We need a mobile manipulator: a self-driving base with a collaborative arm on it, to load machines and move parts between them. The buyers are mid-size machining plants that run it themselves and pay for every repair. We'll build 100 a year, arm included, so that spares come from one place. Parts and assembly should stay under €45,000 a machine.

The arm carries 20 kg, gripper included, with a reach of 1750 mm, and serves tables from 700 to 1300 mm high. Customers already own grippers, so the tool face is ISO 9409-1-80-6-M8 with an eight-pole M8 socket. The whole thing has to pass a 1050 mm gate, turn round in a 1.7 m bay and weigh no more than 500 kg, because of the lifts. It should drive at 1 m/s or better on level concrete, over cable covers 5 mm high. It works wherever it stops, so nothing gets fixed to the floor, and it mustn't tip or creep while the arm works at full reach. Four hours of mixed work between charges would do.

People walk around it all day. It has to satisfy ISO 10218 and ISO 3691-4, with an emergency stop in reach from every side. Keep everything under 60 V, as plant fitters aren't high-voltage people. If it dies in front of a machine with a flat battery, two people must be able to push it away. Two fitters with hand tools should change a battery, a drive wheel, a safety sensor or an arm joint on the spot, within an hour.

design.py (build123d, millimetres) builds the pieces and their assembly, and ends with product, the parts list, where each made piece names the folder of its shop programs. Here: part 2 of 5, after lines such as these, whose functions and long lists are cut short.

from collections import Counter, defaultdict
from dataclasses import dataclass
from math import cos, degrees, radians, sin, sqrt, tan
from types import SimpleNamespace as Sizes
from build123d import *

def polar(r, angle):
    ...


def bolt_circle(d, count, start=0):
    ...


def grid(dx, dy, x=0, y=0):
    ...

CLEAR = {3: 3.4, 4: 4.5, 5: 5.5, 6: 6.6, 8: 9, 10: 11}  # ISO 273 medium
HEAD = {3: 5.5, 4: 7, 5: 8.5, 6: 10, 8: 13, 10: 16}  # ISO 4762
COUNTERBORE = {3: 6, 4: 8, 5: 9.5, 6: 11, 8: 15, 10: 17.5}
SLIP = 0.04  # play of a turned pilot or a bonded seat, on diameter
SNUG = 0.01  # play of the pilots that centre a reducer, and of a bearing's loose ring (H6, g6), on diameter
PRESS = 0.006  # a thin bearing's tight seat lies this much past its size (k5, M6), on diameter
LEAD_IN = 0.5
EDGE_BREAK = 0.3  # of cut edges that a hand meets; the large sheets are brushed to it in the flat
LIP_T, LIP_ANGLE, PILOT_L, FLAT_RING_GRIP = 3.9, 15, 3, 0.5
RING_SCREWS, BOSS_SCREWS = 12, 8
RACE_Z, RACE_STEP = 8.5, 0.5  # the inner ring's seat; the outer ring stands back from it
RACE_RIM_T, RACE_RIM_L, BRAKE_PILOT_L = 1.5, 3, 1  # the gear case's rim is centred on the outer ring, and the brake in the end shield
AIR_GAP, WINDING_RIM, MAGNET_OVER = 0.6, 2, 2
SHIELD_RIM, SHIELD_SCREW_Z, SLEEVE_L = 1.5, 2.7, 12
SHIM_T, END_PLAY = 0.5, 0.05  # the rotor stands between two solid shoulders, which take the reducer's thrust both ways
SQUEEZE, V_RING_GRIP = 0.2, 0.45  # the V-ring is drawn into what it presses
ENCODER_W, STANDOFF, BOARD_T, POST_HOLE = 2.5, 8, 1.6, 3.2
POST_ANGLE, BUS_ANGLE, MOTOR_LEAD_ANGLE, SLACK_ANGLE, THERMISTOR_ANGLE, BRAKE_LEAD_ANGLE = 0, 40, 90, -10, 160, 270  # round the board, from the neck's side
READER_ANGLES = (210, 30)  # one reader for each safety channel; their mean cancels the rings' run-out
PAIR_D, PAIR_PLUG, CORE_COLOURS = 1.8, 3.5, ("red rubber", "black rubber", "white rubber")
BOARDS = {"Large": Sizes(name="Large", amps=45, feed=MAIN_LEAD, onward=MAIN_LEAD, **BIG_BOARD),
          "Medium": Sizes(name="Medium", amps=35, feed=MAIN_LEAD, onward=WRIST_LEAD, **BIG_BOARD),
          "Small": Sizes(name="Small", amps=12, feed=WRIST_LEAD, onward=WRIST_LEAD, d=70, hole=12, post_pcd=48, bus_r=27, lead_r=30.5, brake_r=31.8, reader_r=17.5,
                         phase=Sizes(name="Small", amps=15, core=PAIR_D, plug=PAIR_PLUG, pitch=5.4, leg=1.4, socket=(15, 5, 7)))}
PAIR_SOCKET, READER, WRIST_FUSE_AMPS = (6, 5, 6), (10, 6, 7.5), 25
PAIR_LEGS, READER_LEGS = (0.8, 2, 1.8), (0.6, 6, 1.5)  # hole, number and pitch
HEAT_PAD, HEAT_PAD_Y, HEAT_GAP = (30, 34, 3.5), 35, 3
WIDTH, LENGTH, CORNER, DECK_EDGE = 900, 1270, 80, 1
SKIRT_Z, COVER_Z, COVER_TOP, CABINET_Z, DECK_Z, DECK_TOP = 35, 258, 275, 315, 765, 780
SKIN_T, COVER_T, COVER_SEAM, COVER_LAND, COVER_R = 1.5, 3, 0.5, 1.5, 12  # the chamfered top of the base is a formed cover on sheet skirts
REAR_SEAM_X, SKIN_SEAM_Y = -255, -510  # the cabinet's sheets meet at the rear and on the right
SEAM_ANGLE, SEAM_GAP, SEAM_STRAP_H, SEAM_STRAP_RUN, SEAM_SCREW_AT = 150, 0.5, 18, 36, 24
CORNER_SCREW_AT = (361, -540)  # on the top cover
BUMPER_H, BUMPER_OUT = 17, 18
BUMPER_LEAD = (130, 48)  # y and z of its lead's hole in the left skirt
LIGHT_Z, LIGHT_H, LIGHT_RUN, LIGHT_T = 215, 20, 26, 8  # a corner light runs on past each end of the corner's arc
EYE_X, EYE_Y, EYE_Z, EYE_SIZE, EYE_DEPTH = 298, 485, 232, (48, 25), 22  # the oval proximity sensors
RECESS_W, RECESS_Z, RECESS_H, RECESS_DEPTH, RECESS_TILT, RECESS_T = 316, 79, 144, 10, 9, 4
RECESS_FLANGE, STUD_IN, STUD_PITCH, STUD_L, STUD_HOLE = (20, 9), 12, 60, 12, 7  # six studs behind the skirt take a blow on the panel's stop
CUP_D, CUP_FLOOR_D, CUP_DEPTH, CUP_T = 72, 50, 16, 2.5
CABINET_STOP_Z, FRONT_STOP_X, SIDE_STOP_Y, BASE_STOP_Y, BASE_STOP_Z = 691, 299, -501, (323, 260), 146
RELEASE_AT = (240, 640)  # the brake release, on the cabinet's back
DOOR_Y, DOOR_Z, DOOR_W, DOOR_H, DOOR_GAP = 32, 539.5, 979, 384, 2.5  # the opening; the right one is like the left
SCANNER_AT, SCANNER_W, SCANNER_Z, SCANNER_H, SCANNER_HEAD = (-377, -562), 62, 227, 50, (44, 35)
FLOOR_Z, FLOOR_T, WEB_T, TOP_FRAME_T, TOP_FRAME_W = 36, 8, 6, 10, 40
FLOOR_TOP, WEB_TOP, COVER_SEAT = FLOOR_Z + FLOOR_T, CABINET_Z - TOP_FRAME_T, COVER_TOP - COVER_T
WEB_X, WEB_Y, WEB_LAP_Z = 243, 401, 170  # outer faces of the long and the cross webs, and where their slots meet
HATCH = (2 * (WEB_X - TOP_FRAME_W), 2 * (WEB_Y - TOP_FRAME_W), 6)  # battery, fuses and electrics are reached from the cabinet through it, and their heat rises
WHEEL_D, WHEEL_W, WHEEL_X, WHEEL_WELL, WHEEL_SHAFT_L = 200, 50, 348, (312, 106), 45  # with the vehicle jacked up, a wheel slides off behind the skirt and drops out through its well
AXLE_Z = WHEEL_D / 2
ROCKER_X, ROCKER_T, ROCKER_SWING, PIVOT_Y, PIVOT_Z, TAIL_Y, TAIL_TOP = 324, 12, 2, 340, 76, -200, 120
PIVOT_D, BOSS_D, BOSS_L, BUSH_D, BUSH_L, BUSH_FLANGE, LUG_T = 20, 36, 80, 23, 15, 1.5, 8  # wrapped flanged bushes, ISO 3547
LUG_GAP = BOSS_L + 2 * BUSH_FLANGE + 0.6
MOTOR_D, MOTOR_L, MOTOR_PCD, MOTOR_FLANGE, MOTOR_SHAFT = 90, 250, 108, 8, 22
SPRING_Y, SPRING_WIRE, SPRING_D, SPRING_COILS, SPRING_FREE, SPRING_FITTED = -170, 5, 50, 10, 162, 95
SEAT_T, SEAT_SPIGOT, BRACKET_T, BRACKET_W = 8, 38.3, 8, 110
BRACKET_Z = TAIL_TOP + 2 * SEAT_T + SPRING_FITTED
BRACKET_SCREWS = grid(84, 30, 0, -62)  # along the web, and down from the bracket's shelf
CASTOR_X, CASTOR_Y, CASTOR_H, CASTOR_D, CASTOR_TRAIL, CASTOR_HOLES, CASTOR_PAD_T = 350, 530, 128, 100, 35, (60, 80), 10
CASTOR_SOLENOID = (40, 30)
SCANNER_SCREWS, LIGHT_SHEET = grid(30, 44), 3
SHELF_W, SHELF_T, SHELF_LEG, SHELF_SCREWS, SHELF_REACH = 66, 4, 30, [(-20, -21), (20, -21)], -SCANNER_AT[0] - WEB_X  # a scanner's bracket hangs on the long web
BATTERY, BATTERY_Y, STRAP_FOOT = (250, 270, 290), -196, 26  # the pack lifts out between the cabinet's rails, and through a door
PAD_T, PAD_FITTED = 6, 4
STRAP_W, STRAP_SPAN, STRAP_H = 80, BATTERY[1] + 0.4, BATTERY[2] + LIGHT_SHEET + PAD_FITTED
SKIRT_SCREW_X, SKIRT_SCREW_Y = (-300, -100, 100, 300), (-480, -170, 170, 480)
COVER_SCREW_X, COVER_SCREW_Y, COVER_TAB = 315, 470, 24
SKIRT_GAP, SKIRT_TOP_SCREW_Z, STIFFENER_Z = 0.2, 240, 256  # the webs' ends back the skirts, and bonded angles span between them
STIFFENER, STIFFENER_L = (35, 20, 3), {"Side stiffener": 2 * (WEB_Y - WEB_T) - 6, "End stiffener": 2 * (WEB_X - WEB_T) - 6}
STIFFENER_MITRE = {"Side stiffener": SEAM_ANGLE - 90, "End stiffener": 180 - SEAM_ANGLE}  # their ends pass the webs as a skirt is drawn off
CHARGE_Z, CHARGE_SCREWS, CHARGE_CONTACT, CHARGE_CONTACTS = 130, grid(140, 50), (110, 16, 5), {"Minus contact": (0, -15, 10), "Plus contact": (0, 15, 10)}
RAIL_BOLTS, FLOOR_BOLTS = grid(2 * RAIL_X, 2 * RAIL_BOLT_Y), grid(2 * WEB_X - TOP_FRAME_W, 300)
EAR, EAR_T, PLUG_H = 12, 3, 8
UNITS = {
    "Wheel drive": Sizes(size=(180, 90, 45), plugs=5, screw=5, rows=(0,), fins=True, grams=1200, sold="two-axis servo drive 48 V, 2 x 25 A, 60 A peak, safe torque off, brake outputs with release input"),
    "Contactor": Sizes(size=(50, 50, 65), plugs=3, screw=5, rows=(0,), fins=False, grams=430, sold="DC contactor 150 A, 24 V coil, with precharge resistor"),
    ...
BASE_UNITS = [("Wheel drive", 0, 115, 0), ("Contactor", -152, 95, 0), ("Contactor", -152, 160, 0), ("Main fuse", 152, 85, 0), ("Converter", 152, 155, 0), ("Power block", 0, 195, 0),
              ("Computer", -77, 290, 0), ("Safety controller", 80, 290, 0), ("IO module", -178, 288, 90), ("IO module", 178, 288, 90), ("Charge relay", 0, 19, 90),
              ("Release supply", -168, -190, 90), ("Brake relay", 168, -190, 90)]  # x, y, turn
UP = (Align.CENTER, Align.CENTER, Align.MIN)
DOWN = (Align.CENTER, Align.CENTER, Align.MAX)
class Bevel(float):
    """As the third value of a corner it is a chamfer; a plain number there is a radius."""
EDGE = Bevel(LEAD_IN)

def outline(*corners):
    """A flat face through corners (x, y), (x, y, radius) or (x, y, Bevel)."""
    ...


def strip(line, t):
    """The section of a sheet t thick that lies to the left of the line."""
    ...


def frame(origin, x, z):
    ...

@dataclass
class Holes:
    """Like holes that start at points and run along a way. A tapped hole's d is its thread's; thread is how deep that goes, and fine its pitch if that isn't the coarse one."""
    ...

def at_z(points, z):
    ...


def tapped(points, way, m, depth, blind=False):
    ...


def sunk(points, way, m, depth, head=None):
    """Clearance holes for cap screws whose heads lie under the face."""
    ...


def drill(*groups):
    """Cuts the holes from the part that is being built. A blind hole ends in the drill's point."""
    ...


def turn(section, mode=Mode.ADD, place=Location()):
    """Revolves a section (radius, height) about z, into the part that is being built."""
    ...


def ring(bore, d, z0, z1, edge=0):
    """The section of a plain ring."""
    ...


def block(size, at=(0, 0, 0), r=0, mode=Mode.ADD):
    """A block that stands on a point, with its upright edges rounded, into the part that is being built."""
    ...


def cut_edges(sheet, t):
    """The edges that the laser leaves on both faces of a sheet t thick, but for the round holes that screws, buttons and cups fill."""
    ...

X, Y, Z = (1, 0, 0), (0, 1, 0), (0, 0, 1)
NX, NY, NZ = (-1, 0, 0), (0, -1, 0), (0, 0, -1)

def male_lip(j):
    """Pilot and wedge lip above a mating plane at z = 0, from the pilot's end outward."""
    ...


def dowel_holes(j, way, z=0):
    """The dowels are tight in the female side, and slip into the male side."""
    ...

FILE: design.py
# ================================================================ arm: the joint cartridge
# Most of its pieces are drawn at their stations along z, from the mating plane.
def output_flange_section(j):
    """The pilots of the bearing and of the flexspline are turned with the bore in one chucking."""
    pilot, spigot, bore, top = (j.race_bore - SNUG) / 2, (j.boss_bore - SNUG) / 2, j.tube_d / 2 + 1, j.boss_z + j.boss_t
    return outline((bore, -PILOT_L, EDGE), *male_lip(j), (j.neck_r, RACE_Z), (pilot, RACE_Z), (pilot, j.boss_z, EDGE), (spigot, j.boss_z), (spigot, top, Bevel(0.3)), (bore, top, Bevel(0.3)))


def output_flange_holes(j):
    return [sunk(at_z(bolt_circle(j.inner_pcd, RING_SCREWS), 0), Z, j.screw, RACE_Z), dowel_holes(j, Z),
            tapped(at_z(bolt_circle(j.boss_pcd, BOSS_SCREWS), -PILOT_L), Z, j.boss_screw, j.boss_z + PILOT_L)]


def make_output_flange(j):
    with BuildPart() as flange:
        turn(output_flange_section(j))
        drill(*output_flange_holes(j))
    return flange.part


def v_ring_z(j):
    return shaft_ends(j)[0] - j.v_ring[1]


def tube_bearing_z(j):
    return shaft_ends(j)[1] - j.tube_bearing[2]


def wire_tube_section(j):
    tube, seat, end, boss, step = (j.tube_d - SLIP) / 2, (j.tube_bearing[0] - SNUG) / 2, j.output_ring_z + ENCODER_W, j.boss_z + j.boss_t, tube_bearing_z(j) - 0.3
    return outline((j.tube_bore / 2, -PILOT_L), (tube + 1, -PILOT_L, EDGE), (tube + 1, boss), (tube + 2, boss), (tube + 2, v_ring_z(j)), (tube, v_ring_z(j)), (tube, step), (seat, step),
                   (seat, end, Bevel(0.3)), (j.tube_bore / 2, end))


def make_wire_tube(j):
    """Hollow output shaft: it shields the lead and carries the output encoder's ring, next to a bearing in the rotor shaft's end."""
    with BuildPart() as tube:
        turn(wire_tube_section(j))
    return tube.part


def gear_case_seats(j):
    """Diameter, from and to of the bores for the output bearing and the circular spline, which are ground in one holding."""
    return [(j.race_pilot_d, j.case_z - RACE_RIM_L, j.case_z), (j.spline_d, j.spline_z, j.spline_z + 3)]


def gear_case_section(j, stock=0):
    (race, lip, _), (spline, _, rim) = [(d / 2 - stock, z0, z1) for d, z0, z1 in gear_case_seats(j)]
    bore, flange = j.gear * 1.27 + 1.6, (j.race_d - SLIP) / 2
    return outline((bore, j.case_z, EDGE), (race, j.case_z), (race, lip, EDGE), (flange, lip), (flange, j.seat_z, EDGE), (j.case_d / 2, j.seat_z), (j.case_d / 2, rim), (spline, rim, EDGE), (spline, j.spline_z), (bore, j.spline_z))


def gear_case_holes(j):
    return [Holes(at_z(bolt_circle(j.outer_pcd, RING_SCREWS, 15), j.case_z), Z, CLEAR[j.screw], j.case_flange), sunk(at_z(bolt_circle(j.spline_pcd, RING_SCREWS), j.case_z), Z, j.screw, j.spline_z - j.case_z)]


def make_gear_case(j):
    with BuildPart() as case:
        turn(gear_case_section(j))
        drill(*gear_case_holes(j))
    return case.part


def shield_screws(j):
    """Frames of the three countersunk screws that hold the end shield; z points outward."""
    return [Rot(0, 0, angle) * frame((j.case_d / 2, 0, j.shield_z + SHIELD_SCREW_Z), Z, X) for angle in (0, 120, 240)]


def motor_case_section(j):
    r, rim, end, seat, web = j.case_d / 2, j.motor_z - 3, j.brake_z - SHIELD_RIM, (j.ball_d + SNUG) / 2, j.ball_d / 2 - 1
    step = j.stator_d / 2 - 1
    return outline((j.spline_d / 2, rim, EDGE), (r, rim), (r, end), (j.stator_d / 2, end, EDGE), (j.stator_d / 2, j.stack_z), (step, j.stack_z), (step, j.room_z), (seat, j.room_z, Bevel(0.3)),
                   (seat, j.room_z - j.ball_w), (web, j.room_z - j.ball_w), (web, j.motor_z + j.seal_w + 0.5), (j.ball_d / 2, j.motor_z + j.seal_w + 0.5), (j.ball_d / 2, j.motor_z, EDGE), (j.spline_d / 2, j.motor_z))


def motor_case_holes(j):
    wall = (j.case_d - j.stator_d) / 2
    return [tapped(at_z(bolt_circle(j.spline_pcd, RING_SCREWS), j.motor_z), Z, j.screw, j.front_wall),
            *[Holes([tuple(s.position)], tuple(-s.z_axis.direction), CLEAR[3], wall + 0.5, countersink=7.1) for s in shield_screws(j)]]


def make_motor_case(j):
    """It leads the stator's heat to the gear case and the housing."""
    with BuildPart() as case:
        turn(motor_case_section(j))
        drill(*motor_case_holes(j))
    return case.part


def end_shield_section(j):
    spigot, rim, seat, web = (j.stator_d - SLIP) / 2, j.brake_z - SHIELD_RIM, (j.ball_d + SNUG) / 2, j.shaft_d / 2 + 1
    floor, pilot, recess = j.shield_z + j.ball_w + SHIM_T + END_PLAY, j.brake_pilot_d / 2, j.brake_z - BRAKE_PILOT_L
    return outline((seat, j.shield_z, Bevel(0.3)), (spigot, j.shield_z, Bevel(0.3)), (spigot, rim), (j.case_d / 2, rim), (j.case_d / 2, j.brake_z), (pilot, j.brake_z, Bevel(0.3)), (pilot, recess),
                   (web, recess), (web, floor), (seat, floor))


def phase_places(board):
    return [tuple((Rot(0, 0, MOTOR_LEAD_ANGLE) * Pos(board.lead_r, k * board.phase.pitch)).position)[:2] for k in (1, 0, -1)]


def thermistor_place(board):
    return polar(board.lead_r, THERMISTOR_ANGLE)


def end_shield_holes(j):
    """Each of the stator's leads has a hole that its plug passes."""
    board, wall = BOARDS[j.name], (j.case_d - j.stator_d) / 2
    return [tapped(at_z(bolt_circle(j.brake_pcd, 3, POST_ANGLE + 60), j.brake_z), NZ, 3, j.shield_t),
            Holes(at_z(phase_places(board), j.brake_z), NZ, board.phase.core + 2, j.shield_t), Holes(at_z([thermistor_place(board)], j.brake_z), NZ, PAIR_D + 2, j.shield_t),
            *[tapped([tuple((s * Pos(0, 0, -wall)).position)], tuple(-s.z_axis.direction), 3, 9, blind=True) for s in shield_screws(j)]]


def make_end_shield(j):
    with BuildPart() as shield:
        turn(end_shield_section(j))
        drill(*end_shield_holes(j))
    return shield.part


def make_lead_sleeve(core):
    with BuildPart() as sleeve:
        turn(ring(core + 0.2, core + 2.1, -SLEEVE_L, 0))
    return sleeve.part


def shaft_ends(j):
    return j.spline_z - j.clip_t - 2, j.motor_ring_z + ENCODER_W


def shaft_flats(j):
    """From and to along z: one flat drives the wave generator, the other the brake's disc."""
    start, end = shaft_ends(j)
    return [(start, j.motor_z - 0.5), (j.brake_z, end)]


def shaft_seats(j):
    """Diameter, from and to of the ground seats of the two bearings and the seal."""
    return [(j.shaft_d + PRESS, j.motor_z - 0.5, j.room_z), (j.shaft_d + PRESS, j.shield_z, j.brake_z - 1)]


def shaft_socket(j):
    """The same of the ground bore for the wire tube's bearing."""
    return j.tube_bearing[1] - PRESS, tube_bearing_z(j), shaft_ends(j)[1]


def rotor_shaft_section(j, stock=0):
    (start, end), hub, seat, shoulder, magnet = shaft_ends(j), (j.hub_d - 0.02) / 2, (j.shaft_d + PRESS) / 2 + stock, j.shaft_d / 2 + 1, (j.rotor_bore - SLIP) / 2
    groove, low, high, small = j.groove_d / 2, j.stack_z - MAGNET_OVER, j.stack_z + j.stack + MAGNET_OVER, Bevel(0.3)
    socket = shaft_socket(j)[0] / 2 - stock
    return outline((j.shaft_bore / 2, start), (hub, start, small), (hub, j.spline_z - j.clip_t - 0.1), (groove, j.spline_z - j.clip_t - 0.1), (groove, j.spline_z), (hub, j.spline_z),
                   (hub, j.motor_z - 0.5), (seat, j.motor_z - 0.5, small), (seat, j.room_z), (shoulder, j.room_z), (shoulder, low - 2), (magnet + 1.5, low - 2), (magnet + 1.5, low), (magnet, low), (magnet, high, EDGE),
                   (shoulder, high), (shoulder, j.shield_z), (seat, j.shield_z), (seat, j.brake_z - 1, small), (hub, j.brake_z - 1), (hub, end, small),
                   (socket, end, small), (socket, tube_bearing_z(j)), (j.shaft_bore / 2, tube_bearing_z(j)))


def make_rotor_shaft(j):
    with BuildPart() as shaft:
        turn(rotor_shaft_section(j))
        for z0, z1 in shaft_flats(j):
            block((j.hub_d, 10, z1 - z0), (0, j.hub_d / 2 - j.flat + 5, z0), mode=Mode.SUBTRACT)
    return shaft.part


def flatted_bore(j, z0, z1):
    """Cuts the bore, with its flat, of a hub on the rotor shaft."""
    r, y = j.hub_d / 2, j.hub_d / 2 - j.flat + 0.02
    x = sqrt(r * r - y * y)
    bore = Face(Wire([Edge.make_three_point_arc((-x, y), (0, -r), (x, y)), Edge.make_line((x, y), (-x, y))]))
    extrude(Pos(0, 0, z0) * bore, z1 - z0, dir=Z, mode=Mode.SUBTRACT)


def make_circular_spline(j):
    with BuildPart() as spline:  # the fine teeth are drawn as smooth faces
        turn(ring(j.gear * 2.54 + 0.2, j.spline_d - SNUG, j.spline_z, j.motor_z, LEAD_IN))
        drill(Holes(at_z(bolt_circle(j.spline_pcd, RING_SCREWS), j.spline_z), Z, CLEAR[j.screw], j.spline_w))
    return spline.part


def make_flexspline(j):
    r, t, z, boss = j.gear * 1.27 - 0.3, j.gear / 32, j.boss_z, j.boss_d / 2
    with BuildPart() as cup:
        turn(outline((j.boss_bore / 2, z), (boss, z), (boss, z + 1), (r, z + 1, 3), (r, j.motor_z - 0.5), (r - t, j.motor_z - 0.5), (r - t, z + 1 + t, 3 - t), (boss, z + 1 + t), (boss, z + j.boss_t), (j.boss_bore / 2, z + j.boss_t)))
        drill(Holes(at_z(bolt_circle(j.boss_pcd, BOSS_SCREWS), z), Z, CLEAR[j.boss_screw], j.boss_t))
    return cup.part


def make_wave_generator(j):
    r, top = j.gear * 1.27 - 0.5 - j.gear / 32, j.motor_z - 0.5
    with BuildPart() as plug:  # its ellipse, a few tenths, isn't drawn
        turn(outline((0, j.spline_z), (r, j.spline_z, EDGE), (r, top, EDGE), (0, top)))
        for z in (j.spline_z, top - 2):  # the gap between the races of its thin bearing
            turn(ring(1.6 * r, 1.85 * r, z, z + 2), Mode.SUBTRACT)
        flatted_bore(j, j.spline_z, top)
    return plug.part


def make_circlip(groove, t, z=0):
    """DIN 471, in a groove of that diameter, under z."""
    with BuildPart() as clip:
        turn(ring(groove, groove * 1.15 + 2, z - t, z))
        block((2, groove, t), (0, groove / 2, z - t), mode=Mode.SUBTRACT)
    return clip.part


def inner_race_holes(j):
    return [tapped(at_z(bolt_circle(j.inner_pcd, RING_SCREWS), RACE_Z), Z, j.screw, j.race_w)]


def raceway(r, z, size):
    """The rolling elements are drawn as a ridge of the inner ring, in a groove of the outer"""
    return [(r, z - size), (r + size, z), (r, z + size)]


def make_inner_race(j):
    r, top = j.race_split / 2 - 0.05, RACE_Z + j.race_w
    with BuildPart() as race:
        turn(outline((j.race_bore / 2, RACE_Z, EDGE), (r, RACE_Z), *raceway(r, RACE_Z + j.race_w / 2, 2), (r, top), (j.race_bore / 2, top, EDGE)))
        drill(*inner_race_holes(j))
    return race.part


def make_outer_race(j):
    r, low, rim = j.race_split / 2, RACE_Z + RACE_STEP, (j.race_d - 0.02) / 2
    pilot, step = (j.race_pilot_d - SNUG) / 2, j.case_z - RACE_RIM_L - 0.5
    with BuildPart() as race:
        turn(outline((rim, low, EDGE), (r, low), *raceway(r, RACE_Z + j.race_w / 2, 2), (r, j.case_z), (pilot, j.case_z, Bevel(0.3)), (pilot, step), (rim, step)))
        drill(sunk(at_z(bolt_circle(j.outer_pcd, RING_SCREWS, 15), low), Z, j.screw, j.race_w))
    return race.part


def make_ball_ring(bore, d, width, outer):
    """One ring of a thin ball bearing, standing on z = 0."""
    r, face = (bore + d) / 4 - 0.05 * (not outer), (d if outer else bore) / 2
    with BuildPart() as race:
        turn(outline((face, 0, Bevel(0.3)), (r, 0), *raceway(r, width / 2, width / 5), (r, width), (face, width, Bevel(0.3))))
    return race.part


def make_lip_seal(j):
    r, rim, z, w = j.shaft_d / 2, j.ball_d / 2, j.motor_z + 0.5, j.seal_w
    with BuildPart() as seal:
        turn(outline((rim, z), (rim, z + w), (r + 0.5, z + w), (r, z + w / 3), (r, z + w / 6), (r + w / 4, z + w / 6), (r + w / 3, z + 0.75 * w), (rim - w / 4, z + 0.75 * w), (rim - w / 4, z)))
    return seal.part


def make_v_ring(j):
    """It sits on the wire tube, and its lip on the rotor shaft's end keeps the grease from the encoders."""
    (high, wide), r, z = j.v_ring, j.tube_d / 2, v_ring_z(j)
    bore, back, lip = r - V_RING_GRIP, z + 0.55 * wide, z + wide + SQUEEZE
    with BuildPart() as seal:
        turn(outline((bore, z), (r + high, z), (r + high, back), (r + 1, back), (r + high, lip - 0.6), (r + high - 0.5, lip), (bore, back)))
    return seal.part


def make_shim(j):
    """It backs the outer ring of the rear bearing, and is picked to leave the rotor its end play."""
    return make_washer((j.shaft_d + j.ball_d) / 2, j.ball_d - 0.2, SHIM_T)


def make_stator(j):
    """Lamination stack with its potted end windings."""
    r, bore, low, high = (j.stator_d - SLIP) / 2, j.gap_d / 2, j.stack_z, j.stack_z + j.stack
    coil, inside, soft = r - WINDING_RIM, bore + 1, Bevel(1)
    with BuildPart() as stator:
        turn(outline((bore, low), (inside, low), (inside, low - j.winding, soft), (coil, low - j.winding, soft), (coil, low), (r, low),
                     (r, high), (coil, high), (coil, high + j.winding, soft), (inside, high + j.winding, soft), (inside, high), (bore, high)))
    return stator.part


def make_rotor(j):
    with BuildPart() as magnets:
        turn(ring(j.rotor_bore, j.gap_d - 2 * AIR_GAP, j.stack_z - MAGNET_OVER, j.stack_z + j.stack + MAGNET_OVER, LEAD_IN))
    return magnets.part


def brake_screws(j):
    return bolt_circle(j.brake_pcd, 3, POST_ANGLE + 60)


def brake_holes(j):
    return [Holes(at_z(brake_screws(j), j.post_z), NZ, CLEAR[3], j.brake_h, counterbore=(COUNTERBORE[3], j.brake_sink) if j.brake_sink else ()),
            tapped(at_z(bolt_circle(j.brake_pcd, 3, POST_ANGLE), j.post_z), NZ, 3, 7, blind=True)]


def make_brake(j):
    """Counter plate, armature and magnet body; the disc turns in the slit between them."""
    with BuildPart() as brake:
        turn(ring(j.hub_d + 8, j.brake_d, j.brake_z, j.post_z, LEAD_IN))
        turn(ring(j.hub_d + 8, j.brake_pilot_d - SLIP, j.brake_z - BRAKE_PILOT_L + 0.1, j.brake_z + 1))
        turn(ring(0, j.brake_pcd - 7, j.brake_z + 1.9, j.brake_z + 4.1), Mode.SUBTRACT)
        drill(*brake_holes(j))
    return brake.part


def make_brake_disc(j):
    with BuildPart() as disc:
        turn(ring(0, j.brake_pcd - 9, j.brake_z + 2, j.brake_z + 4))
        turn(ring(0, j.hub_d + 6, j.brake_z + 0.5, j.brake_z + 8))
        flatted_bore(j, j.brake_z, j.post_z)
    return disc.part


def make_encoder_ring(j, bore, z):
    with BuildPart() as poles:
        turn(ring(bore, j.ring_d, z, z + ENCODER_W))
    return poles.part


def make_standoff():
    with BuildPart() as post:
        with BuildSketch():
            RegularPolygon(2.75, 6, major_radius=False, rotation=30)
        extrude(amount=STANDOFF)
        Cylinder(1.5, 5, align=DOWN)
        drill(Holes([(0, 0, STANDOFF)], NZ, 3, 6))
    return post.part


def leg_row(d, count, pitch, middle=0):
    """The place along the rim and the hole of each of a row of legs."""
    return [(middle + ((count - 1) / 2 - k) * pitch, d) for k in range(count)]


def board_sockets(board):
    """Radius, angle and legs of the two bus sockets, and of those for motor, brake, thermistor and the two encoder readers."""
    bus = [(board.bus_r, angle, leg_row(lead.leg, 2, lead.pitch, lead.pitch / 2) + leg_row(*PAIR_LEGS, -lead.pitch)) for angle, lead in ((-BUS_ANGLE, board.feed), (BUS_ANGLE, board.onward))]
    return [*bus, (board.lead_r, MOTOR_LEAD_ANGLE, leg_row(board.phase.leg, 3, board.phase.pitch)), (board.brake_r, BRAKE_LEAD_ANGLE, leg_row(*PAIR_LEGS)),
            (board.lead_r, THERMISTOR_ANGLE, leg_row(*PAIR_LEGS)), *[(board.reader_r, angle, leg_row(*READER_LEGS)) for angle in READER_ANGLES]]


def make_board(board):
    with BuildPart() as laminate:
        with BuildSketch():
            Circle(board.d / 2)
            Circle(board.hole / 2, mode=Mode.SUBTRACT)
            with Locations(*bolt_circle(board.post_pcd, 3, POST_ANGLE)):
                Circle(POST_HOLE / 2, mode=Mode.SUBTRACT)
        extrude(amount=BOARD_T)
        for r, angle, legs in board_sockets(board):
            with Locations(Rot(0, 0, angle)):
                drill(*[Holes([(r, y, 0)], Z, d, BOARD_T) for y, d in legs])
    return laminate.part


def make_heat_pad():
    """It flows round the switches, the shunts and the motor socket's legs, and insulates them from the ledge."""
    with BuildPart() as pad:
        Box(*HEAT_PAD, align=DOWN)
    return pad.part


def make_socket(size, plugs, pitch=0):
    """A board socket with a row of keyed round plugs in it. The clip along its back latches them and grips their cores."""
    long, wide, high = size
    with BuildPart() as socket:
        block((wide, long, 0.6 * high))
        block((1, long, high), (wide / 2 - 0.5, 0, 0))
        for k, d in enumerate(plugs):
            turn(ring(0, d, 0, high), place=Pos(0, ((len(plugs) - 1) / 2 - k) * pitch))
    return socket.part


def make_bus_socket(lead):
    return make_socket(lead.socket, (lead.plug, lead.plug, PAIR_PLUG), lead.pitch)


def make_motor_socket(lead):
    return make_socket(lead.socket, [lead.plug] * 3, lead.pitch)


def make_encoder_reader():
    with BuildPart() as reader:
        block((READER[1], READER[0], READER[2]), r=0.5)
    return reader.part


# ================================================================ standard parts
def make_cap_screw(m, length):
    with BuildPart() as screw:
        turn(outline((0, -length), (m / 2, -length, Bevel(0.12 * m)), (m / 2, 0), (HEAD[m] / 2, 0), (HEAD[m] / 2, m, Bevel(0.08 * m)), (0, m)))
        with BuildSketch(Plane.XY.offset(m)):
            RegularPolygon({3: 2.5, 4: 3, 5: 4, 6: 5, 8: 6, 10: 8}[m] / 2, 6, major_radius=False)
        extrude(amount=-0.55 * m, mode=Mode.SUBTRACT)
    return screw.part


def make_countersunk_screw(m, length):
    with BuildPart() as screw:
        turn(outline((0, -length), (m / 2, -length, Bevel(0.1 * m)), (m / 2, -0.62 * m), (1.12 * m, 0), (0, 0)))
        with BuildSketch():
            RegularPolygon(m / 3, 6, major_radius=False)
        extrude(amount=-0.44 * m, mode=Mode.SUBTRACT)
    return screw.part


def make_dowel(d, length):
    with BuildPart() as pin:
        turn(outline((0, 0), (d / 2, 0, Bevel(0.1 * d)), (d / 2, length, Bevel(0.1 * d)), (0, length)))
    return pin.part


def make_button_screw(m, length):
    with BuildPart() as screw:
        turn(outline((0, -length), (m / 2, -length, Bevel(0.1 * m)), (m / 2, 0), (0.95 * m, 0), (0.95 * m, 0.08 * m), (0.5 * m, 0.55 * m, 0.5 * m), (0, 0.55 * m)))
        with BuildSketch(Plane.XY.offset(0.55 * m)):
            RegularPolygon(0.31 * m, 6, major_radius=False)
        extrude(amount=-0.4 * m, mode=Mode.SUBTRACT)
    return screw.part


def make_weld_stud():
    """ISO 13918 PT, M5; its flange lies on the sheet at z = 0."""
    with BuildPart() as stud:
        turn(outline((0, 0), (3.25, 0), (3.25, 1, Bevel(0.25)), (2.2, 1), (2.2, 2), (2.5, 2), (2.5, STUD_L, EDGE), (0, STUD_L)))
    return stud.part


def make_flange_nut():
    with BuildPart() as nut:
        with BuildSketch():
            RegularPolygon(4, 6, major_radius=False)
        extrude(amount=5)
        turn(outline((0, 0), (5.9, 0), (5.9, 1), (3.9, 1.8), (0, 1.8)))
        drill(Holes([(0, 0, 0)], Z, 5, 5))
    return nut.part


# ================================================================ vehicle: frames on the outline
# A frame on a wall has x along the wall, y up and z pointing outward.
def on_side(side, y, z):
    return frame((side * WIDTH / 2, y, z), (0, side, 0), (side, 0, 0))


def on_end(end, x, z):
    return frame((x, end * LENGTH / 2, z), (-end, 0, 0), (0, end, 0))


def plan(inset=0):
    """The vehicle's outline, drawn in all round."""
    x, y, r = WIDTH / 2 - inset, LENGTH / 2 - inset, CORNER - inset
    return outline((-x, -y, r), (x, -y, r), (x, y, r), (-x, y, r))


def unit_screws(name, x=0, y=0, angle=0):
    u = UNITS[name]
    return [tuple((Pos(x, y) * Rot(0, 0, angle) * Pos(end * (u.size[0] + EAR) / 2, row)).position)[:2] for end in (-1, 1) for row in u.rows]


def unit_threads(units, z, depth):
    return [tapped(at_z(unit_screws(*unit), z), NZ, UNITS[unit[0]].screw, depth) for unit in units]


SIGNS = (-1, 1)
CORNERS = [Pos(a * (WIDTH / 2 - CORNER), b * (LENGTH / 2 - CORNER), LIGHT_Z) * Rot(0, 0, 90 * k) for k, (a, b) in enumerate([(1, 1), (-1, 1), (-1, -1), (1, -1)])]
EYES = [on_side(a, b * EYE_Y, EYE_Z) for a in SIGNS for b in SIGNS] + [on_end(b, a * EYE_X, EYE_Z) for a in SIGNS for b in SIGNS]
SKIRT_SCREWS = [on_side(s, y, FLOOR_Z + FLOOR_T / 2) for s in SIGNS for y in SKIRT_SCREW_Y] + [on_end(s, x, FLOOR_Z + FLOOR_T / 2) for s in SIGNS for x in SKIRT_SCREW_X]
BASE_CUPS = [on_side(s, y, BASE_STOP_Z) for s, y in zip(SIGNS, BASE_STOP_Y)]  # the right one lies where it passes the cross web as its skirt is drawn off
CABINET_CUPS = [on_side(-1, SIDE_STOP_Y, CABINET_STOP_Z), on_end(-1, FRONT_STOP_X, CABINET_STOP_Z)]
CHARGER, RELEASE = on_end(1, 0, CHARGE_Z), on_end(1, *RELEASE_AT)
RECESS = Pos(0, -LENGTH / 2, RECESS_Z)
PANEL = Pos(0, RECESS_DEPTH, 0) * Rot(90 - RECESS_TILT, 0, 0)  # within the recess
RECESS_STUDS = [frame((s * (RECESS_W / 2 + STUD_IN), SKIN_T, RECESS_H / 2 + k * STUD_PITCH), X, Y) for s in SIGNS for k in (-1, 0, 1)]
SHELVES = [Rot(0, 0, angle) * Pos(*SCANNER_AT, SCANNER_Z) for angle in (0, 180)]  # x points to the long web
ON_SHELF = Rot(0, 0, 45)
SCANNERS = [shelf * ON_SHELF for shelf in SHELVES]
DOORS = [Pos(0, DOOR_Y, DOOR_Z) * Rot(0, 0, angle) * Pos(-WIDTH / 2, 0, 0) for angle in (0, 180)]
COVER_SCREWS = grid(2 * COVER_SCREW_X, 2 * WEB_Y + COVER_TAB) + grid(2 * WEB_X + COVER_TAB, 2 * COVER_SCREW_Y)
CORNER_SCREWS = [(s * CORNER_SCREW_AT[0], s * CORNER_SCREW_AT[1]) for s in SIGNS]
SEAM_STRAPS = [corner * Pos(0, 0, LIGHT_H / 2 + s * (LIGHT_H + SEAM_STRAP_H + 1) / 2) * lie for corner, lie in ((CORNERS[1], Location()), (CORNERS[3], frame((0, 0, 0), Y, NZ))) for s in SIGNS]

SEAM_SCREWS = [strap * frame((CORNER, -SEAM_SCREW_AT, 0), Y, X) for strap in SEAM_STRAPS]
SKIRT_TOP_SCREWS = [wall(1, s * (web - WEB_T / 2), SKIRT_TOP_SCREW_Z) for wall, web in ((on_side, WEB_Y), (on_end, WEB_X)) for s in SIGNS]  # in the rear skirt
STIFFENERS = {name: [wall(s, 0, STIFFENER_Z) for s in SIGNS] for name, wall in zip(STIFFENER_L, (on_side, on_end))}
STRAP_SCREWS = grid(50, BATTERY[1] + 2 * STRAP_FOOT - 10)


# ================================================================ chassis
def floor_plate_holes():
    """The upright ones are drilled from the open underside, where their mouths are broken."""
    upright = [(unit_screws(*unit), UNITS[unit[0]].screw) for unit in BASE_UNITS] + [([(x, y + BATTERY_Y) for x, y in STRAP_SCREWS], 6)]
    return [*[Holes(at_z(points, FLOOR_Z), Z, m, FLOOR_T, thread=FLOOR_T, countersink=m + 2 * EDGE_BREAK) for points, m in upright],
            *[tapped([tuple((s * Pos(0, 0, -SKIN_T)).position)], tuple(-s.z_axis.direction), 4, 10, blind=True) for s in SKIRT_SCREWS]]


def make_floor_plate(finished=True):
    with BuildPart() as floor:
        with BuildSketch(Plane.XY.offset(FLOOR_Z)):
            add(plan(SKIN_T))
            with GridLocations(2 * CASTOR_X, 2 * CASTOR_Y, 2, 2):
                Circle(CASTOR_D / 2 + CASTOR_TRAIL + 5, mode=Mode.SUBTRACT)
            with GridLocations(WIDTH, 0, 2, 1):
                RectangleRounded(WIDTH - 2 * WHEEL_WELL[0], 2 * WHEEL_WELL[1], 5, mode=Mode.SUBTRACT)
                RectangleRounded(WIDTH - 2 * WEB_X, MOTOR_D / 2, 5, mode=Mode.SUBTRACT)  # the gear head dips into this notch
        extrude(amount=FLOOR_T)
        if finished:
            chamfer(cut_edges(floor, FLOOR_T), EDGE_BREAK)
            drill(*floor_plate_holes())
    return floor.part


def web_end(span):
    """The corners of a web's end, which stands close behind the skirt."""
    end = span / 2 - SKIN_T - SKIRT_GAP
    return [(end, FLOOR_TOP), (end, COVER_SEAT - 20), (end - 20, COVER_SEAT)]


def web_end_hole(span):
    return tapped([(web_end(span)[0][0], SKIRT_TOP_SCREW_Z, WEB_T / 2)], NX, 3, 8, blind=True)


def long_web_holes():
    return [tapped([(SPRING_Y + y, BRACKET_Z + z, WEB_T) for y, z in BRACKET_SCREWS], NZ, 6, WEB_T), web_end_hole(LENGTH),
            tapped([(s * SCANNER_AT[1] + y, SCANNER_Z + z, WEB_T) for s in SIGNS for y, z in SHELF_SCREWS], NZ, 5, WEB_T)]


def make_long_web(drilled=True):
    """Drawn flat: x along the vehicle, y up. The cross webs drop into its slots."""
    near, far = WEB_Y - WEB_T - 0.15, WEB_Y + 0.15
    half = [(55, 165, 40), (55, FLOOR_TOP), *web_end(LENGTH), (far, COVER_SEAT), (far, WEB_LAP_Z), (near, WEB_LAP_Z), (near, WEB_TOP)]
    with BuildPart() as web:
        with BuildSketch():
            add(outline(*half, *[(-c[0], *c[1:]) for c in half[::-1]]))
            with Locations((300, 175), (-300, 175), (140, 175)):
                RectangleRounded(126, 160, 10, mode=Mode.SUBTRACT)
            with Locations((470, 205), (-470, 205)):
                RectangleRounded(80, 90, 10, mode=Mode.SUBTRACT)
        extrude(amount=WEB_T)
        drill(*long_web_holes() * drilled)
    return web.part


def cross_web_holes():
    return [web_end_hole(WIDTH)]


def make_cross_web(drilled=True):
    near, far = WEB_X - WEB_T - 0.15, WEB_X + 0.15
    half = [(near, FLOOR_TOP), (near, WEB_LAP_Z + 0.5), (far, WEB_LAP_Z + 0.5), (far, FLOOR_TOP), *web_end(WIDTH), (WEB_X, COVER_SEAT), (WEB_X, WEB_TOP)]
    with BuildPart() as web:
        with BuildSketch():
            add(outline(*half, *[(-c[0], *c[1:]) for c in half[::-1]]))
            with Locations((0, 165)):
                RectangleRounded(440, 160, 10, mode=Mode.SUBTRACT)
            with Locations((-355, 208), (355, 208)):
                RectangleRounded(136, 84, 10, mode=Mode.SUBTRACT)
        extrude(amount=WEB_T)
        drill(*cross_web_holes() * drilled)
    return web.part


def cover_tab_holes():
    return [tapped([(0, 0, 0)], NZ, 4, WEB_T)]


def make_cover_tab(drilled=True):
    with BuildPart() as tab:
        block((COVER_TAB, COVER_TAB, WEB_T), (0, 0, -WEB_T), r=2)
        drill(*cover_tab_holes() * drilled)
    return tab.part


def make_corner_tab(drilled=True):
    """It reaches from a cross web under a corner of the top cover that has no scanner."""
    length = -CORNER_SCREW_AT[1] - WEB_Y + COVER_TAB / 2
    with BuildPart() as tab:
        block((COVER_TAB, length, WEB_T), (0, (length - COVER_TAB) / 2, -WEB_T), r=2)
        drill(*cover_tab_holes() * drilled)
    return tab.part


def top_frame_holes():
    return [tapped(at_z(RAIL_BOLTS + FLOOR_BOLTS, CABINET_Z), NZ, 10, TOP_FRAME_T)]


def make_top_frame(drilled=True):
    with BuildPart() as top:
        with BuildSketch(Plane.XY.offset(WEB_TOP)):
            RectangleRounded(2 * WEB_X, 2 * WEB_Y, 2)
            RectangleRounded(*HATCH, mode=Mode.SUBTRACT)
        extrude(amount=TOP_FRAME_T)
        drill(*top_frame_holes() * drilled)
    return top.part


def castor_pad_holes():
    return [tapped(at_z(grid(*CASTOR_HOLES, CASTOR_X, CASTOR_Y), CASTOR_PAD_T / 2), NZ, 8, CASTOR_PAD_T)]


def make_castor_pad(drilled=True):
    """Drawn for the right rear corner, about its middle plane; turned over, it serves the others."""
    x, y = CASTOR_X + 55, CASTOR_Y + 60
    with BuildPart() as pad:
        extrude(outline((WEB_X, WEB_Y, Bevel(8)), (x, WEB_Y), (x, y, 20), (WEB_X, y)), CASTOR_PAD_T / 2, both=True)
        drill(Holes([(CASTOR_X, CASTOR_Y, CASTOR_PAD_T / 2)], NZ, CASTOR_SOLENOID[0] + 2, CASTOR_PAD_T), *castor_pad_holes() * drilled)
    return pad.part


def pivot_lug_holes():
    return [Holes([(0, 0, LUG_T / 2)], NZ, PIVOT_D + 0.2, LUG_T, reamed=True)]


def make_pivot_lug(drilled=True):
    with BuildPart() as lug:
        extrude(outline((-36, FLOOR_TOP - PIVOT_Z), (36, FLOOR_TOP - PIVOT_Z), (20, 24, 18), (-20, 24, 18)), LUG_T / 2, both=True)
        drill(*pivot_lug_holes() * drilled)
    return lug.part


def rocker_holes():
    return [tapped(at_z(bolt_circle(MOTOR_PCD, 6), ROCKER_T / 2), NZ, 6, ROCKER_T)]


def make_rocker(finished=True):
    """Drawn flat about the wheel's axis. Its tail meets the floor plate at the end of the wheel's drop."""
    swing, top, pivot, eye = radians(ROCKER_SWING), TAIL_TOP - AXLE_Z, PIVOT_Z - AXLE_Z, 28
    tail = pivot + (FLOOR_TOP - PIVOT_Z + (PIVOT_Y - TAIL_Y) * sin(swing)) / cos(swing)
    with BuildPart() as rocker:
        with BuildSketch():
            add(outline((PIVOT_Y + eye, pivot - eye, 22), (85, -40, 20), (45, -64, 30), (-45, -64, 30), (-85, -34, 20), (TAIL_Y, tail), (TAIL_Y, top), (-100, top, 20), (-45, 64, 30), (45, 64, 30), (85, 32, 20),
                        (PIVOT_Y + eye, pivot + eye, 22)))
            Circle(MOTOR_D / 2 - (0 if finished else 1), mode=Mode.SUBTRACT)
            with Locations((PIVOT_Y, pivot)):
                Circle(BOSS_D / 2 + 0.15, mode=Mode.SUBTRACT)
        extrude(amount=ROCKER_T / 2, both=True)
        if finished:
            chamfer(cut_edges(rocker, ROCKER_T), EDGE_BREAK)
            drill(*rocker_holes())
    return rocker.part


def rocker_boss_section():
    """The bore's chamfers clear the bend under each bush's flange."""
    bore, r, end, relief = BUSH_D / 2, BOSS_D / 2, BOSS_L / 2, Bevel(BUSH_FLANGE)
    return outline((bore, -end, relief), (r, -end, EDGE), (r, end, EDGE), (bore, end, relief))


def pivot_pin_section():
    r, grip = PIVOT_D / 2 - 0.025, LUG_GAP + 2 * LUG_T + 0.2
    return outline((0, 4), (0, -grip - 4), (r, -grip - 4, Bevel(1)), (r, -grip - 1.3), (9.5, -grip - 1.3), (9.5, -grip), (r, -grip), (r, 0), (13, 0), (13, 4, EDGE))


def spring_seat_section():
    r = SPRING_D / 2 - SPRING_WIRE - 2
    return outline((0, 0), (SPRING_D / 2 + 1, 0, EDGE), (SPRING_D / 2 + 1, SEAT_T, EDGE), (r, SEAT_T), (r, SEAT_T + SEAT_SPIGOT, Bevel(1)), (0, SEAT_T + SEAT_SPIGOT))


def make_rocker_boss():
    with BuildPart() as boss:
        turn(rocker_boss_section())
    return boss.part


def make_pivot_pin():
    with BuildPart() as pin:
        turn(pivot_pin_section())
    return pin.part


def make_spring_seat():
    """The two seats' spigots guide the spring, and meet at the end of the wheel's rise."""
    with BuildPart() as seat:
        turn(spring_seat_section())
    return seat.part


def make_spring():
    with BuildPart() as spring:
        turn(ring(SPRING_D - 2 * SPRING_WIRE, SPRING_D, 0, SPRING_FITTED))
    return spring.part


def make_spring_bracket():
    """x runs out from the web, and the shelf's underside lies on z = 0."""
    with BuildPart() as bracket:
        extrude(Plane.XZ * strip([(ROCKER_X - WEB_X + 32, BRACKET_T), (0, BRACKET_T, BRACKET_T + 12), (0, -90)], BRACKET_T), BRACKET_W / 2, both=True)
        drill(Holes([(0, y, z) for y, z in BRACKET_SCREWS], X, CLEAR[6], BRACKET_T))
    return bracket.part


def make_pivot_bush():
    with BuildPart() as bush:
        turn(ring(PIVOT_D, BUSH_D + 0.04, -BUSH_L, 0))
        turn(ring(PIVOT_D, 30, 0, BUSH_FLANGE))
    return bush.part


def make_wheel_motor():
    """Planetary gear, motor, brake and encoder in one case, whose flange stands on z = 0."""
    r = MOTOR_D / 2 - 0.03
    with BuildPart() as case:
        turn(outline((0, -MOTOR_L), (36, -MOTOR_L, 3), (36, -215), (41, -215, EDGE), (41, -85), (r, -85, Bevel(1)), (r, 0), (62, 0), (62, MOTOR_FLANGE, EDGE), (17.55, MOTOR_FLANGE),
                     *raceway(17.55, -12, 4)[::-1], (17.55, -30.1), (0, -30.1)))
        drill(Holes(at_z(bolt_circle(MOTOR_PCD, 6), 0), Z, CLEAR[6], MOTOR_FLANGE))
    return case.part


WHEEL_SEAT = WHEEL_X - ROCKER_X - ROCKER_T / 2


def wheel_shaft_holes():
    return [tapped([(0, 0, WHEEL_SEAT + WHEEL_SHAFT_L)], NZ, 8, 19, blind=True)]


def make_wheel_shaft():
    end = WHEEL_SEAT + WHEEL_SHAFT_L
    with BuildPart() as shaft:
        turn(outline((0, -30), (17.5, -30), *raceway(17.5, -12, 4), (17.5, WHEEL_SEAT), (MOTOR_SHAFT / 2 - 0.01, WHEEL_SEAT), (MOTOR_SHAFT / 2 - 0.01, end, Bevel(1)), (0, end)))
        block((6, 6, 36), (MOTOR_SHAFT / 2 - 0.5, 0, WHEEL_SEAT + 4))  # its key, DIN 6885 6 x 6
        drill(*wheel_shaft_holes())
    return shaft.part


def make_wheel():
    with BuildPart() as wheel:
        turn(outline((MOTOR_SHAFT / 2, 0), (WHEEL_D / 2, 0, 5), (WHEEL_D / 2, WHEEL_W, 5), (MOTOR_SHAFT / 2, WHEEL_W)))
        for z in (-4, WHEEL_W - 18):
            turn(ring(50, 150, z, z + 22, 4), Mode.SUBTRACT)
        block((6, 6.02, WHEEL_W), (MOTOR_SHAFT / 2 - 0.2, 0, 0), mode=Mode.SUBTRACT)
    return wheel.part


def make_washer(bore, d, t):
    with BuildPart() as washer:
        turn(ring(bore, d, 0, t))
    return washer.part


def make_castor_plate():
    with BuildPart() as plate:
        block((85, 100, 4), (0, 0, CASTOR_H - 4), r=8)
        turn(ring(0, CASTOR_SOLENOID[0], CASTOR_H, CASTOR_H + CASTOR_SOLENOID[1]))
        chamfer(plate.edges().sort_by(Axis.Z)[-1], 1)
        turn(outline((0, CASTOR_H - 14), (28, CASTOR_H - 14), *raceway(28, CASTOR_H - 9.5, 3), (28, CASTOR_H - 4), (0, CASTOR_H - 4)))
        drill(Holes(at_z(grid(*CASTOR_HOLES), CASTOR_H), NZ, CLEAR[8], 4))
    return plate.part


def make_castor_fork():
    axle, crown = CASTOR_D / 2, CASTOR_H - 20
    leg = outline((-26, crown), (CASTOR_TRAIL - 10, axle - 13, 10), (CASTOR_TRAIL + 16, axle - 13, 10), (26, crown))
    with BuildPart() as fork:
        turn(outline((0, crown), (36, crown), (36, CASTOR_H - 5, 2), (28.05, CASTOR_H - 5), *raceway(28.05, CASTOR_H - 9.5, 3)[::-1], (28.05, CASTOR_H - 14.1), (0, CASTOR_H - 14.1)))
        for x in (-23, 20):
            extrude(Plane.YZ.offset(x) * leg, 3, dir=X)
        turn(ring(0, 12, -25, 25), place=frame((0, CASTOR_TRAIL, axle), Y, X))
    return fork.part


def make_castor_wheel():
    with BuildPart() as wheel:
        turn(outline((6.05, -19.8), (14, -19.8), (16, -8), (36, -8), (38, -16), (CASTOR_D / 2, -16, 5), (CASTOR_D / 2, 16, 5), (38, 16), (36, 8), (16, 8), (14, 19.8), (6.05, 19.8)))
    return wheel.part


def make_battery_tray():
    x, r = BATTERY[0] / 2 + LIGHT_SHEET + 0.5, 2 * LIGHT_SHEET
    with BuildPart() as tray:
        extrude(Plane.XZ * strip([(-x, 30), (-x, 0, r), (x, 0, r), (x, 30)], LIGHT_SHEET), BATTERY[1] / 2 - 5, both=True)
    return tray.part


def battery_strap_holes():
    return [Holes(at_z(STRAP_SCREWS, 0), Z, CLEAR[6], LIGHT_SHEET)]


def make_battery_strap():
    y, top, t = STRAP_SPAN / 2, STRAP_H, LIGHT_SHEET
    with BuildPart() as strap:
        extrude(Plane.YZ * strip([(-y - t - STRAP_FOOT, 0), (-y, 0, 2 * t), (-y, top, t), (y, top, t), (y, 0, 2 * t), (y + t + STRAP_FOOT, 0)], t), STRAP_W / 2, both=True)
        drill(*battery_strap_holes())
    return strap.part


def make_battery_pad():
    with BuildPart() as pad:
        block((STRAP_W, BATTERY[1] - 70, PAD_T))
    return pad.part


BATTERY_FACE = frame((0, BATTERY[1] / 2, BATTERY[2] - 50), X, Y)
BATTERY_POLES, ISOLATOR_AT, GRIP_X, GRIP = {"plus": 100, "minus": -62, "charge": 62}, (82, 104), 82, (70, 130, 45)


def make_battery():
    with BuildPart() as pack:
        Box(*BATTERY, align=UP)
        fillet(pack.edges(), 5)
        with Locations(*[BATTERY_FACE * Pos(x, 0) for x in BATTERY_POLES.values()]):
            Cylinder(11, PLUG_H, align=UP)
        with Locations((*ISOLATOR_AT, BATTERY[2])):
            Cylinder(18, PLUG_H, align=UP)
            Box(8, 34, 20, align=UP)
        with Locations((0, 0, BATTERY[2])), GridLocations(2 * GRIP_X, 0, 2, 1):  # two bar handles sunk in the lid, one for a fitter at each door
            Box(*GRIP, align=DOWN, mode=Mode.SUBTRACT)
            with Locations((0, 0, -10)):
                Cylinder(8, GRIP[1], rotation=(90, 0, 0))
    return pack.part


def plug_x(u, k):
    return (k + 0.5 - u.plugs / 2) * u.size[0] / u.plugs


def make_unit(name):
    u = UNITS[name]
    length, width, height = u.size
    with BuildPart() as case:
        block(u.size, r=3)
        block((length + 2 * EAR, width - 8, EAR_T), r=3)
        if u.fins:
            with Locations(*[(0, side * y, height) for side in SIGNS for y in range(14, width // 2 - 4, 7)]):
                Box(length, 4, 16, mode=Mode.SUBTRACT)
        with Locations(*[(plug_x(u, k), 0, height) for k in range(u.plugs)]):
            Box(min(length / u.plugs - 3, 24), 14, PLUG_H, align=UP)
        drill(Holes(at_z(unit_screws(name), 0), Z, CLEAR[u.screw], EAR_T))
    return case.part


def make_scanner_bracket():
    """A shelf whose leg is screwed to the long web from the vehicle's side."""
    with BuildPart() as bracket:
        extrude(Plane.XZ * strip([(SHELF_REACH, -SHELF_LEG), (SHELF_REACH, 0, 2 * SHELF_T), (-SHELF_W / 2, 0)], SHELF_T), SHELF_W / 2, both=True)
        drill(Holes([(SHELF_REACH, y, z) for y, z in SHELF_SCREWS], NX, CLEAR[5], SHELF_T))
        with Locations(ON_SHELF):
            drill(Holes(at_z(SCANNER_SCREWS, 0), NZ, CLEAR[4], SHELF_T))
    return bracket.part


def scanner_holes():
    return [tapped(at_z(SCANNER_SCREWS, 0), Z, 4, 9, blind=True)]


def make_scanner():
    d, high = SCANNER_HEAD
    with BuildPart() as scanner:
        block((SCANNER_W, SCANNER_W, SCANNER_H), r=4)
        turn(outline((0, 0), (d / 2 + 3, 0), (d / 2 + 3, 4), (d / 2, 6), (d / 2 - 2, high, 2), (0, high)), place=Pos(0, 0, SCANNER_H))
        drill(*scanner_holes(), Holes(at_z(grid(SCANNER_W - 10, SCANNER_W - 10), SCANNER_H), NZ, 5, 1.5))  # the lid's screws lie in wells
    return scanner.part


# ================================================================ base: covers and what sits in them
def wall_line(front, gap):
    """The outer face of the cabinet's sheet that wraps the left side and the front, or of the one that closes the right and the rear."""
    x, y = WIDTH / 2, LENGTH / 2
    if front:
        return [(REAR_SEAM_X - gap, y), (-x, y, CORNER), (-x, -y, CORNER), (x, -y, CORNER), (x, SKIN_SEAM_Y - gap)]
    return [(x, SKIN_SEAM_Y + gap), (x, y, CORNER), (REAR_SEAM_X + gap, y)]


def skirt_section(front):
    """The half of the outline that lies on one side of the two seams."""
    along, away = Vector(polar(LENGTH, SEAM_ANGLE)), Vector(skirt_way(front))
    rear_left, front_right = (Vector(c.position.X, c.position.Y) + away * SEAM_GAP / 2 for c in CORNERS[1::2])
    side = [rear_left, rear_left + along, rear_left + along + away * 2 * LENGTH, front_right - along + away * 2 * LENGTH, front_right - along, front_right]
    return (plan() - plan(SKIN_T)) & outline(*[(p.X, p.Y) for p in side])


def skirt_way(front):
    return (*polar(1, SEAM_ANGLE + (90 if front else -90)), 0)


def pierce(places, d):
    """Round holes through a wall."""
    with Locations(*places):
        Cylinder(d / 2, 4 * SKIN_T, mode=Mode.SUBTRACT)


def make_skirt(front, brushed=True):
    section = skirt_section(front)
    with BuildPart() as skirt:
        extrude(Pos(0, 0, SKIRT_Z) * section, COVER_Z - COVER_SEAM - SKIRT_Z, dir=Z)
        with Locations(*[c * Pos(-LIGHT_RUN - 0.2, -LIGHT_RUN - 0.2, -0.2) for c in CORNERS]):
            Box(2 * CORNER, 2 * CORNER, LIGHT_H + 0.4, align=Align.MIN, mode=Mode.SUBTRACT)
        with BuildSketch(*EYES):
            SlotOverall(EYE_SIZE[0] + 0.4, EYE_SIZE[1] + 0.4)
        with BuildSketch(on_end(-1, 0, RECESS_Z + RECESS_H / 2)):
            Rectangle(RECESS_W, RECESS_H)
        extrude(amount=2 * SKIN_T, both=True, mode=Mode.SUBTRACT)
        pierce(BASE_CUPS, CUP_D + 2.3)
        pierce(SKIRT_SCREWS + [CHARGER * Pos(*p) for p in CHARGE_SCREWS], CLEAR[4])
        pierce(SKIRT_TOP_SCREWS + SEAM_SCREWS, CLEAR[3])
        pierce([CHARGER], 30)
        pierce([on_side(-1, *BUMPER_LEAD)], 6)
        if brushed:
            chamfer(cut_edges(skirt, SKIN_T), EDGE_BREAK)
    return skirt.part


def seam_strap_holes():
    return [tapped([(CORNER - SKIN_T, -SEAM_SCREW_AT, 0)], NX, 3, LIGHT_SHEET)]


def make_seam_strap(drilled=True):
    """One over and one under a corner light back the seam. They are spot welded to the front skirt, and the rear skirt is screwed to them"""
    r = CORNER - SKIN_T
    with BuildPart() as strap:
        extrude(strip([(r, -SEAM_STRAP_RUN), (r, r, r), (-SEAM_STRAP_RUN, r)], LIGHT_SHEET), SEAM_STRAP_H / 2, both=True)
        drill(*seam_strap_holes() * drilled)
    return strap.part


def make_stiffener(name):
    w, h, t = STIFFENER
    with BuildPart() as angle:
        extrude(strip([(0, h), (0, 0), (w, 0)], t), STIFFENER_L[name] / 2, both=True)
        split(bisect_by=Plane(Pos(0, 0, -STIFFENER_L[name] / 2) * Rot(0, -STIFFENER_MITRE[name], 0)))
        split(bisect_by=Plane(Pos(0, 0, STIFFENER_L[name] / 2) * Rot(0, STIFFENER_MITRE[name], 0)), keep=Keep.BOTTOM)
    return angle.part


def cover_body(inset=0, below=0):
    """The top cover's chamfered shape, or what lies a wall's thickness inside it."""
    with BuildPart() as shape:
        extrude(Pos(0, 0, COVER_Z - below) * plan(inset * sqrt(2) - below - COVER_LAND), COVER_TOP - inset - COVER_Z + below, taper=45)
        fillet(shape.faces().sort_by(Axis.Z)[-1].edges(), COVER_R - inset)
    return shape.part


def cover_openings():
    return [RectangleRounded(2 * WEB_X + 6, 2 * WEB_Y + 6, 5), *[Pos(0, 0, -SCANNER_Z) * s * RectangleRounded(SCANNER_W + 4, SCANNER_W + 4, 5) for s in SCANNERS]]


def top_cover_holes():
    return [Holes(at_z(COVER_SCREWS + CORNER_SCREWS, COVER_SEAT), Z, 5, COVER_T)]


def make_top_cover():
    outer, inner, openings = cover_body(), cover_body(COVER_T, 1), cover_openings()
    with BuildPart() as cover:
        add(outer)
        add(inner, mode=Mode.SUBTRACT)
        extrude(plan(), CABINET_Z, mode=Mode.INTERSECT)
        for opening in openings:
            extrude(opening, CABINET_Z, mode=Mode.SUBTRACT)
        drill(*top_cover_holes())
    return cover.part


def make_bumper():
    """Rubber switch strip; a groove in its back hides the skirt's screws."""
    with BuildPart() as bumper:
        extrude(plan(-BUMPER_OUT), BUMPER_H)
        fillet(bumper.edges().filter_by(Plane.XY), 8)
        extrude(plan(), BUMPER_H, mode=Mode.SUBTRACT)
        extrude(Pos(0, 0, FLOOR_Z - SKIRT_Z) * plan(-2.5), FLOOR_T, mode=Mode.SUBTRACT)
    return bumper.part


def make_corner_light():
    """Flush with the skirt; its ears are bonded behind it."""
    back, end = CORNER - LIGHT_T, -LIGHT_RUN - 10
    ear = [(back, end), (CORNER - SKIN_T, end), (CORNER - SKIN_T, -LIGHT_RUN), (CORNER, SKIN_T - LIGHT_RUN)]
    with BuildPart() as light:
        with BuildSketch():
            add(outline(*ear, (CORNER, CORNER, CORNER), *[(y, x) for x, y in ear[::-1]], (back, back, back)))
        extrude(amount=LIGHT_H)
    return light.part


def make_led_strip():
    r = CORNER - LIGHT_T
    with BuildPart() as leds:
        extrude(Pos(0, 0, LIGHT_H / 2 - 5) * strip([(r, -LIGHT_RUN), (r, r, r), (-LIGHT_RUN, r)], 2), 10)
    return leds.part


def make_proximity_sensor():
    with BuildPart() as sensor:
        with BuildSketch(Plane.XY.offset(-EYE_DEPTH)):
            SlotOverall(*EYE_SIZE)
        extrude(amount=EYE_DEPTH + 2)
        fillet(sensor.edges().group_by(Axis.Z)[-1], 1.5)
        block((EYE_SIZE[0] + 10, EYE_SIZE[1] + 10, 3), (0, 0, -SKIN_T - 3), r=8)
        drill(Holes([(-11, 0, 2), (11, 0, 2)], NZ, 16, 0.6))
    return sensor.part
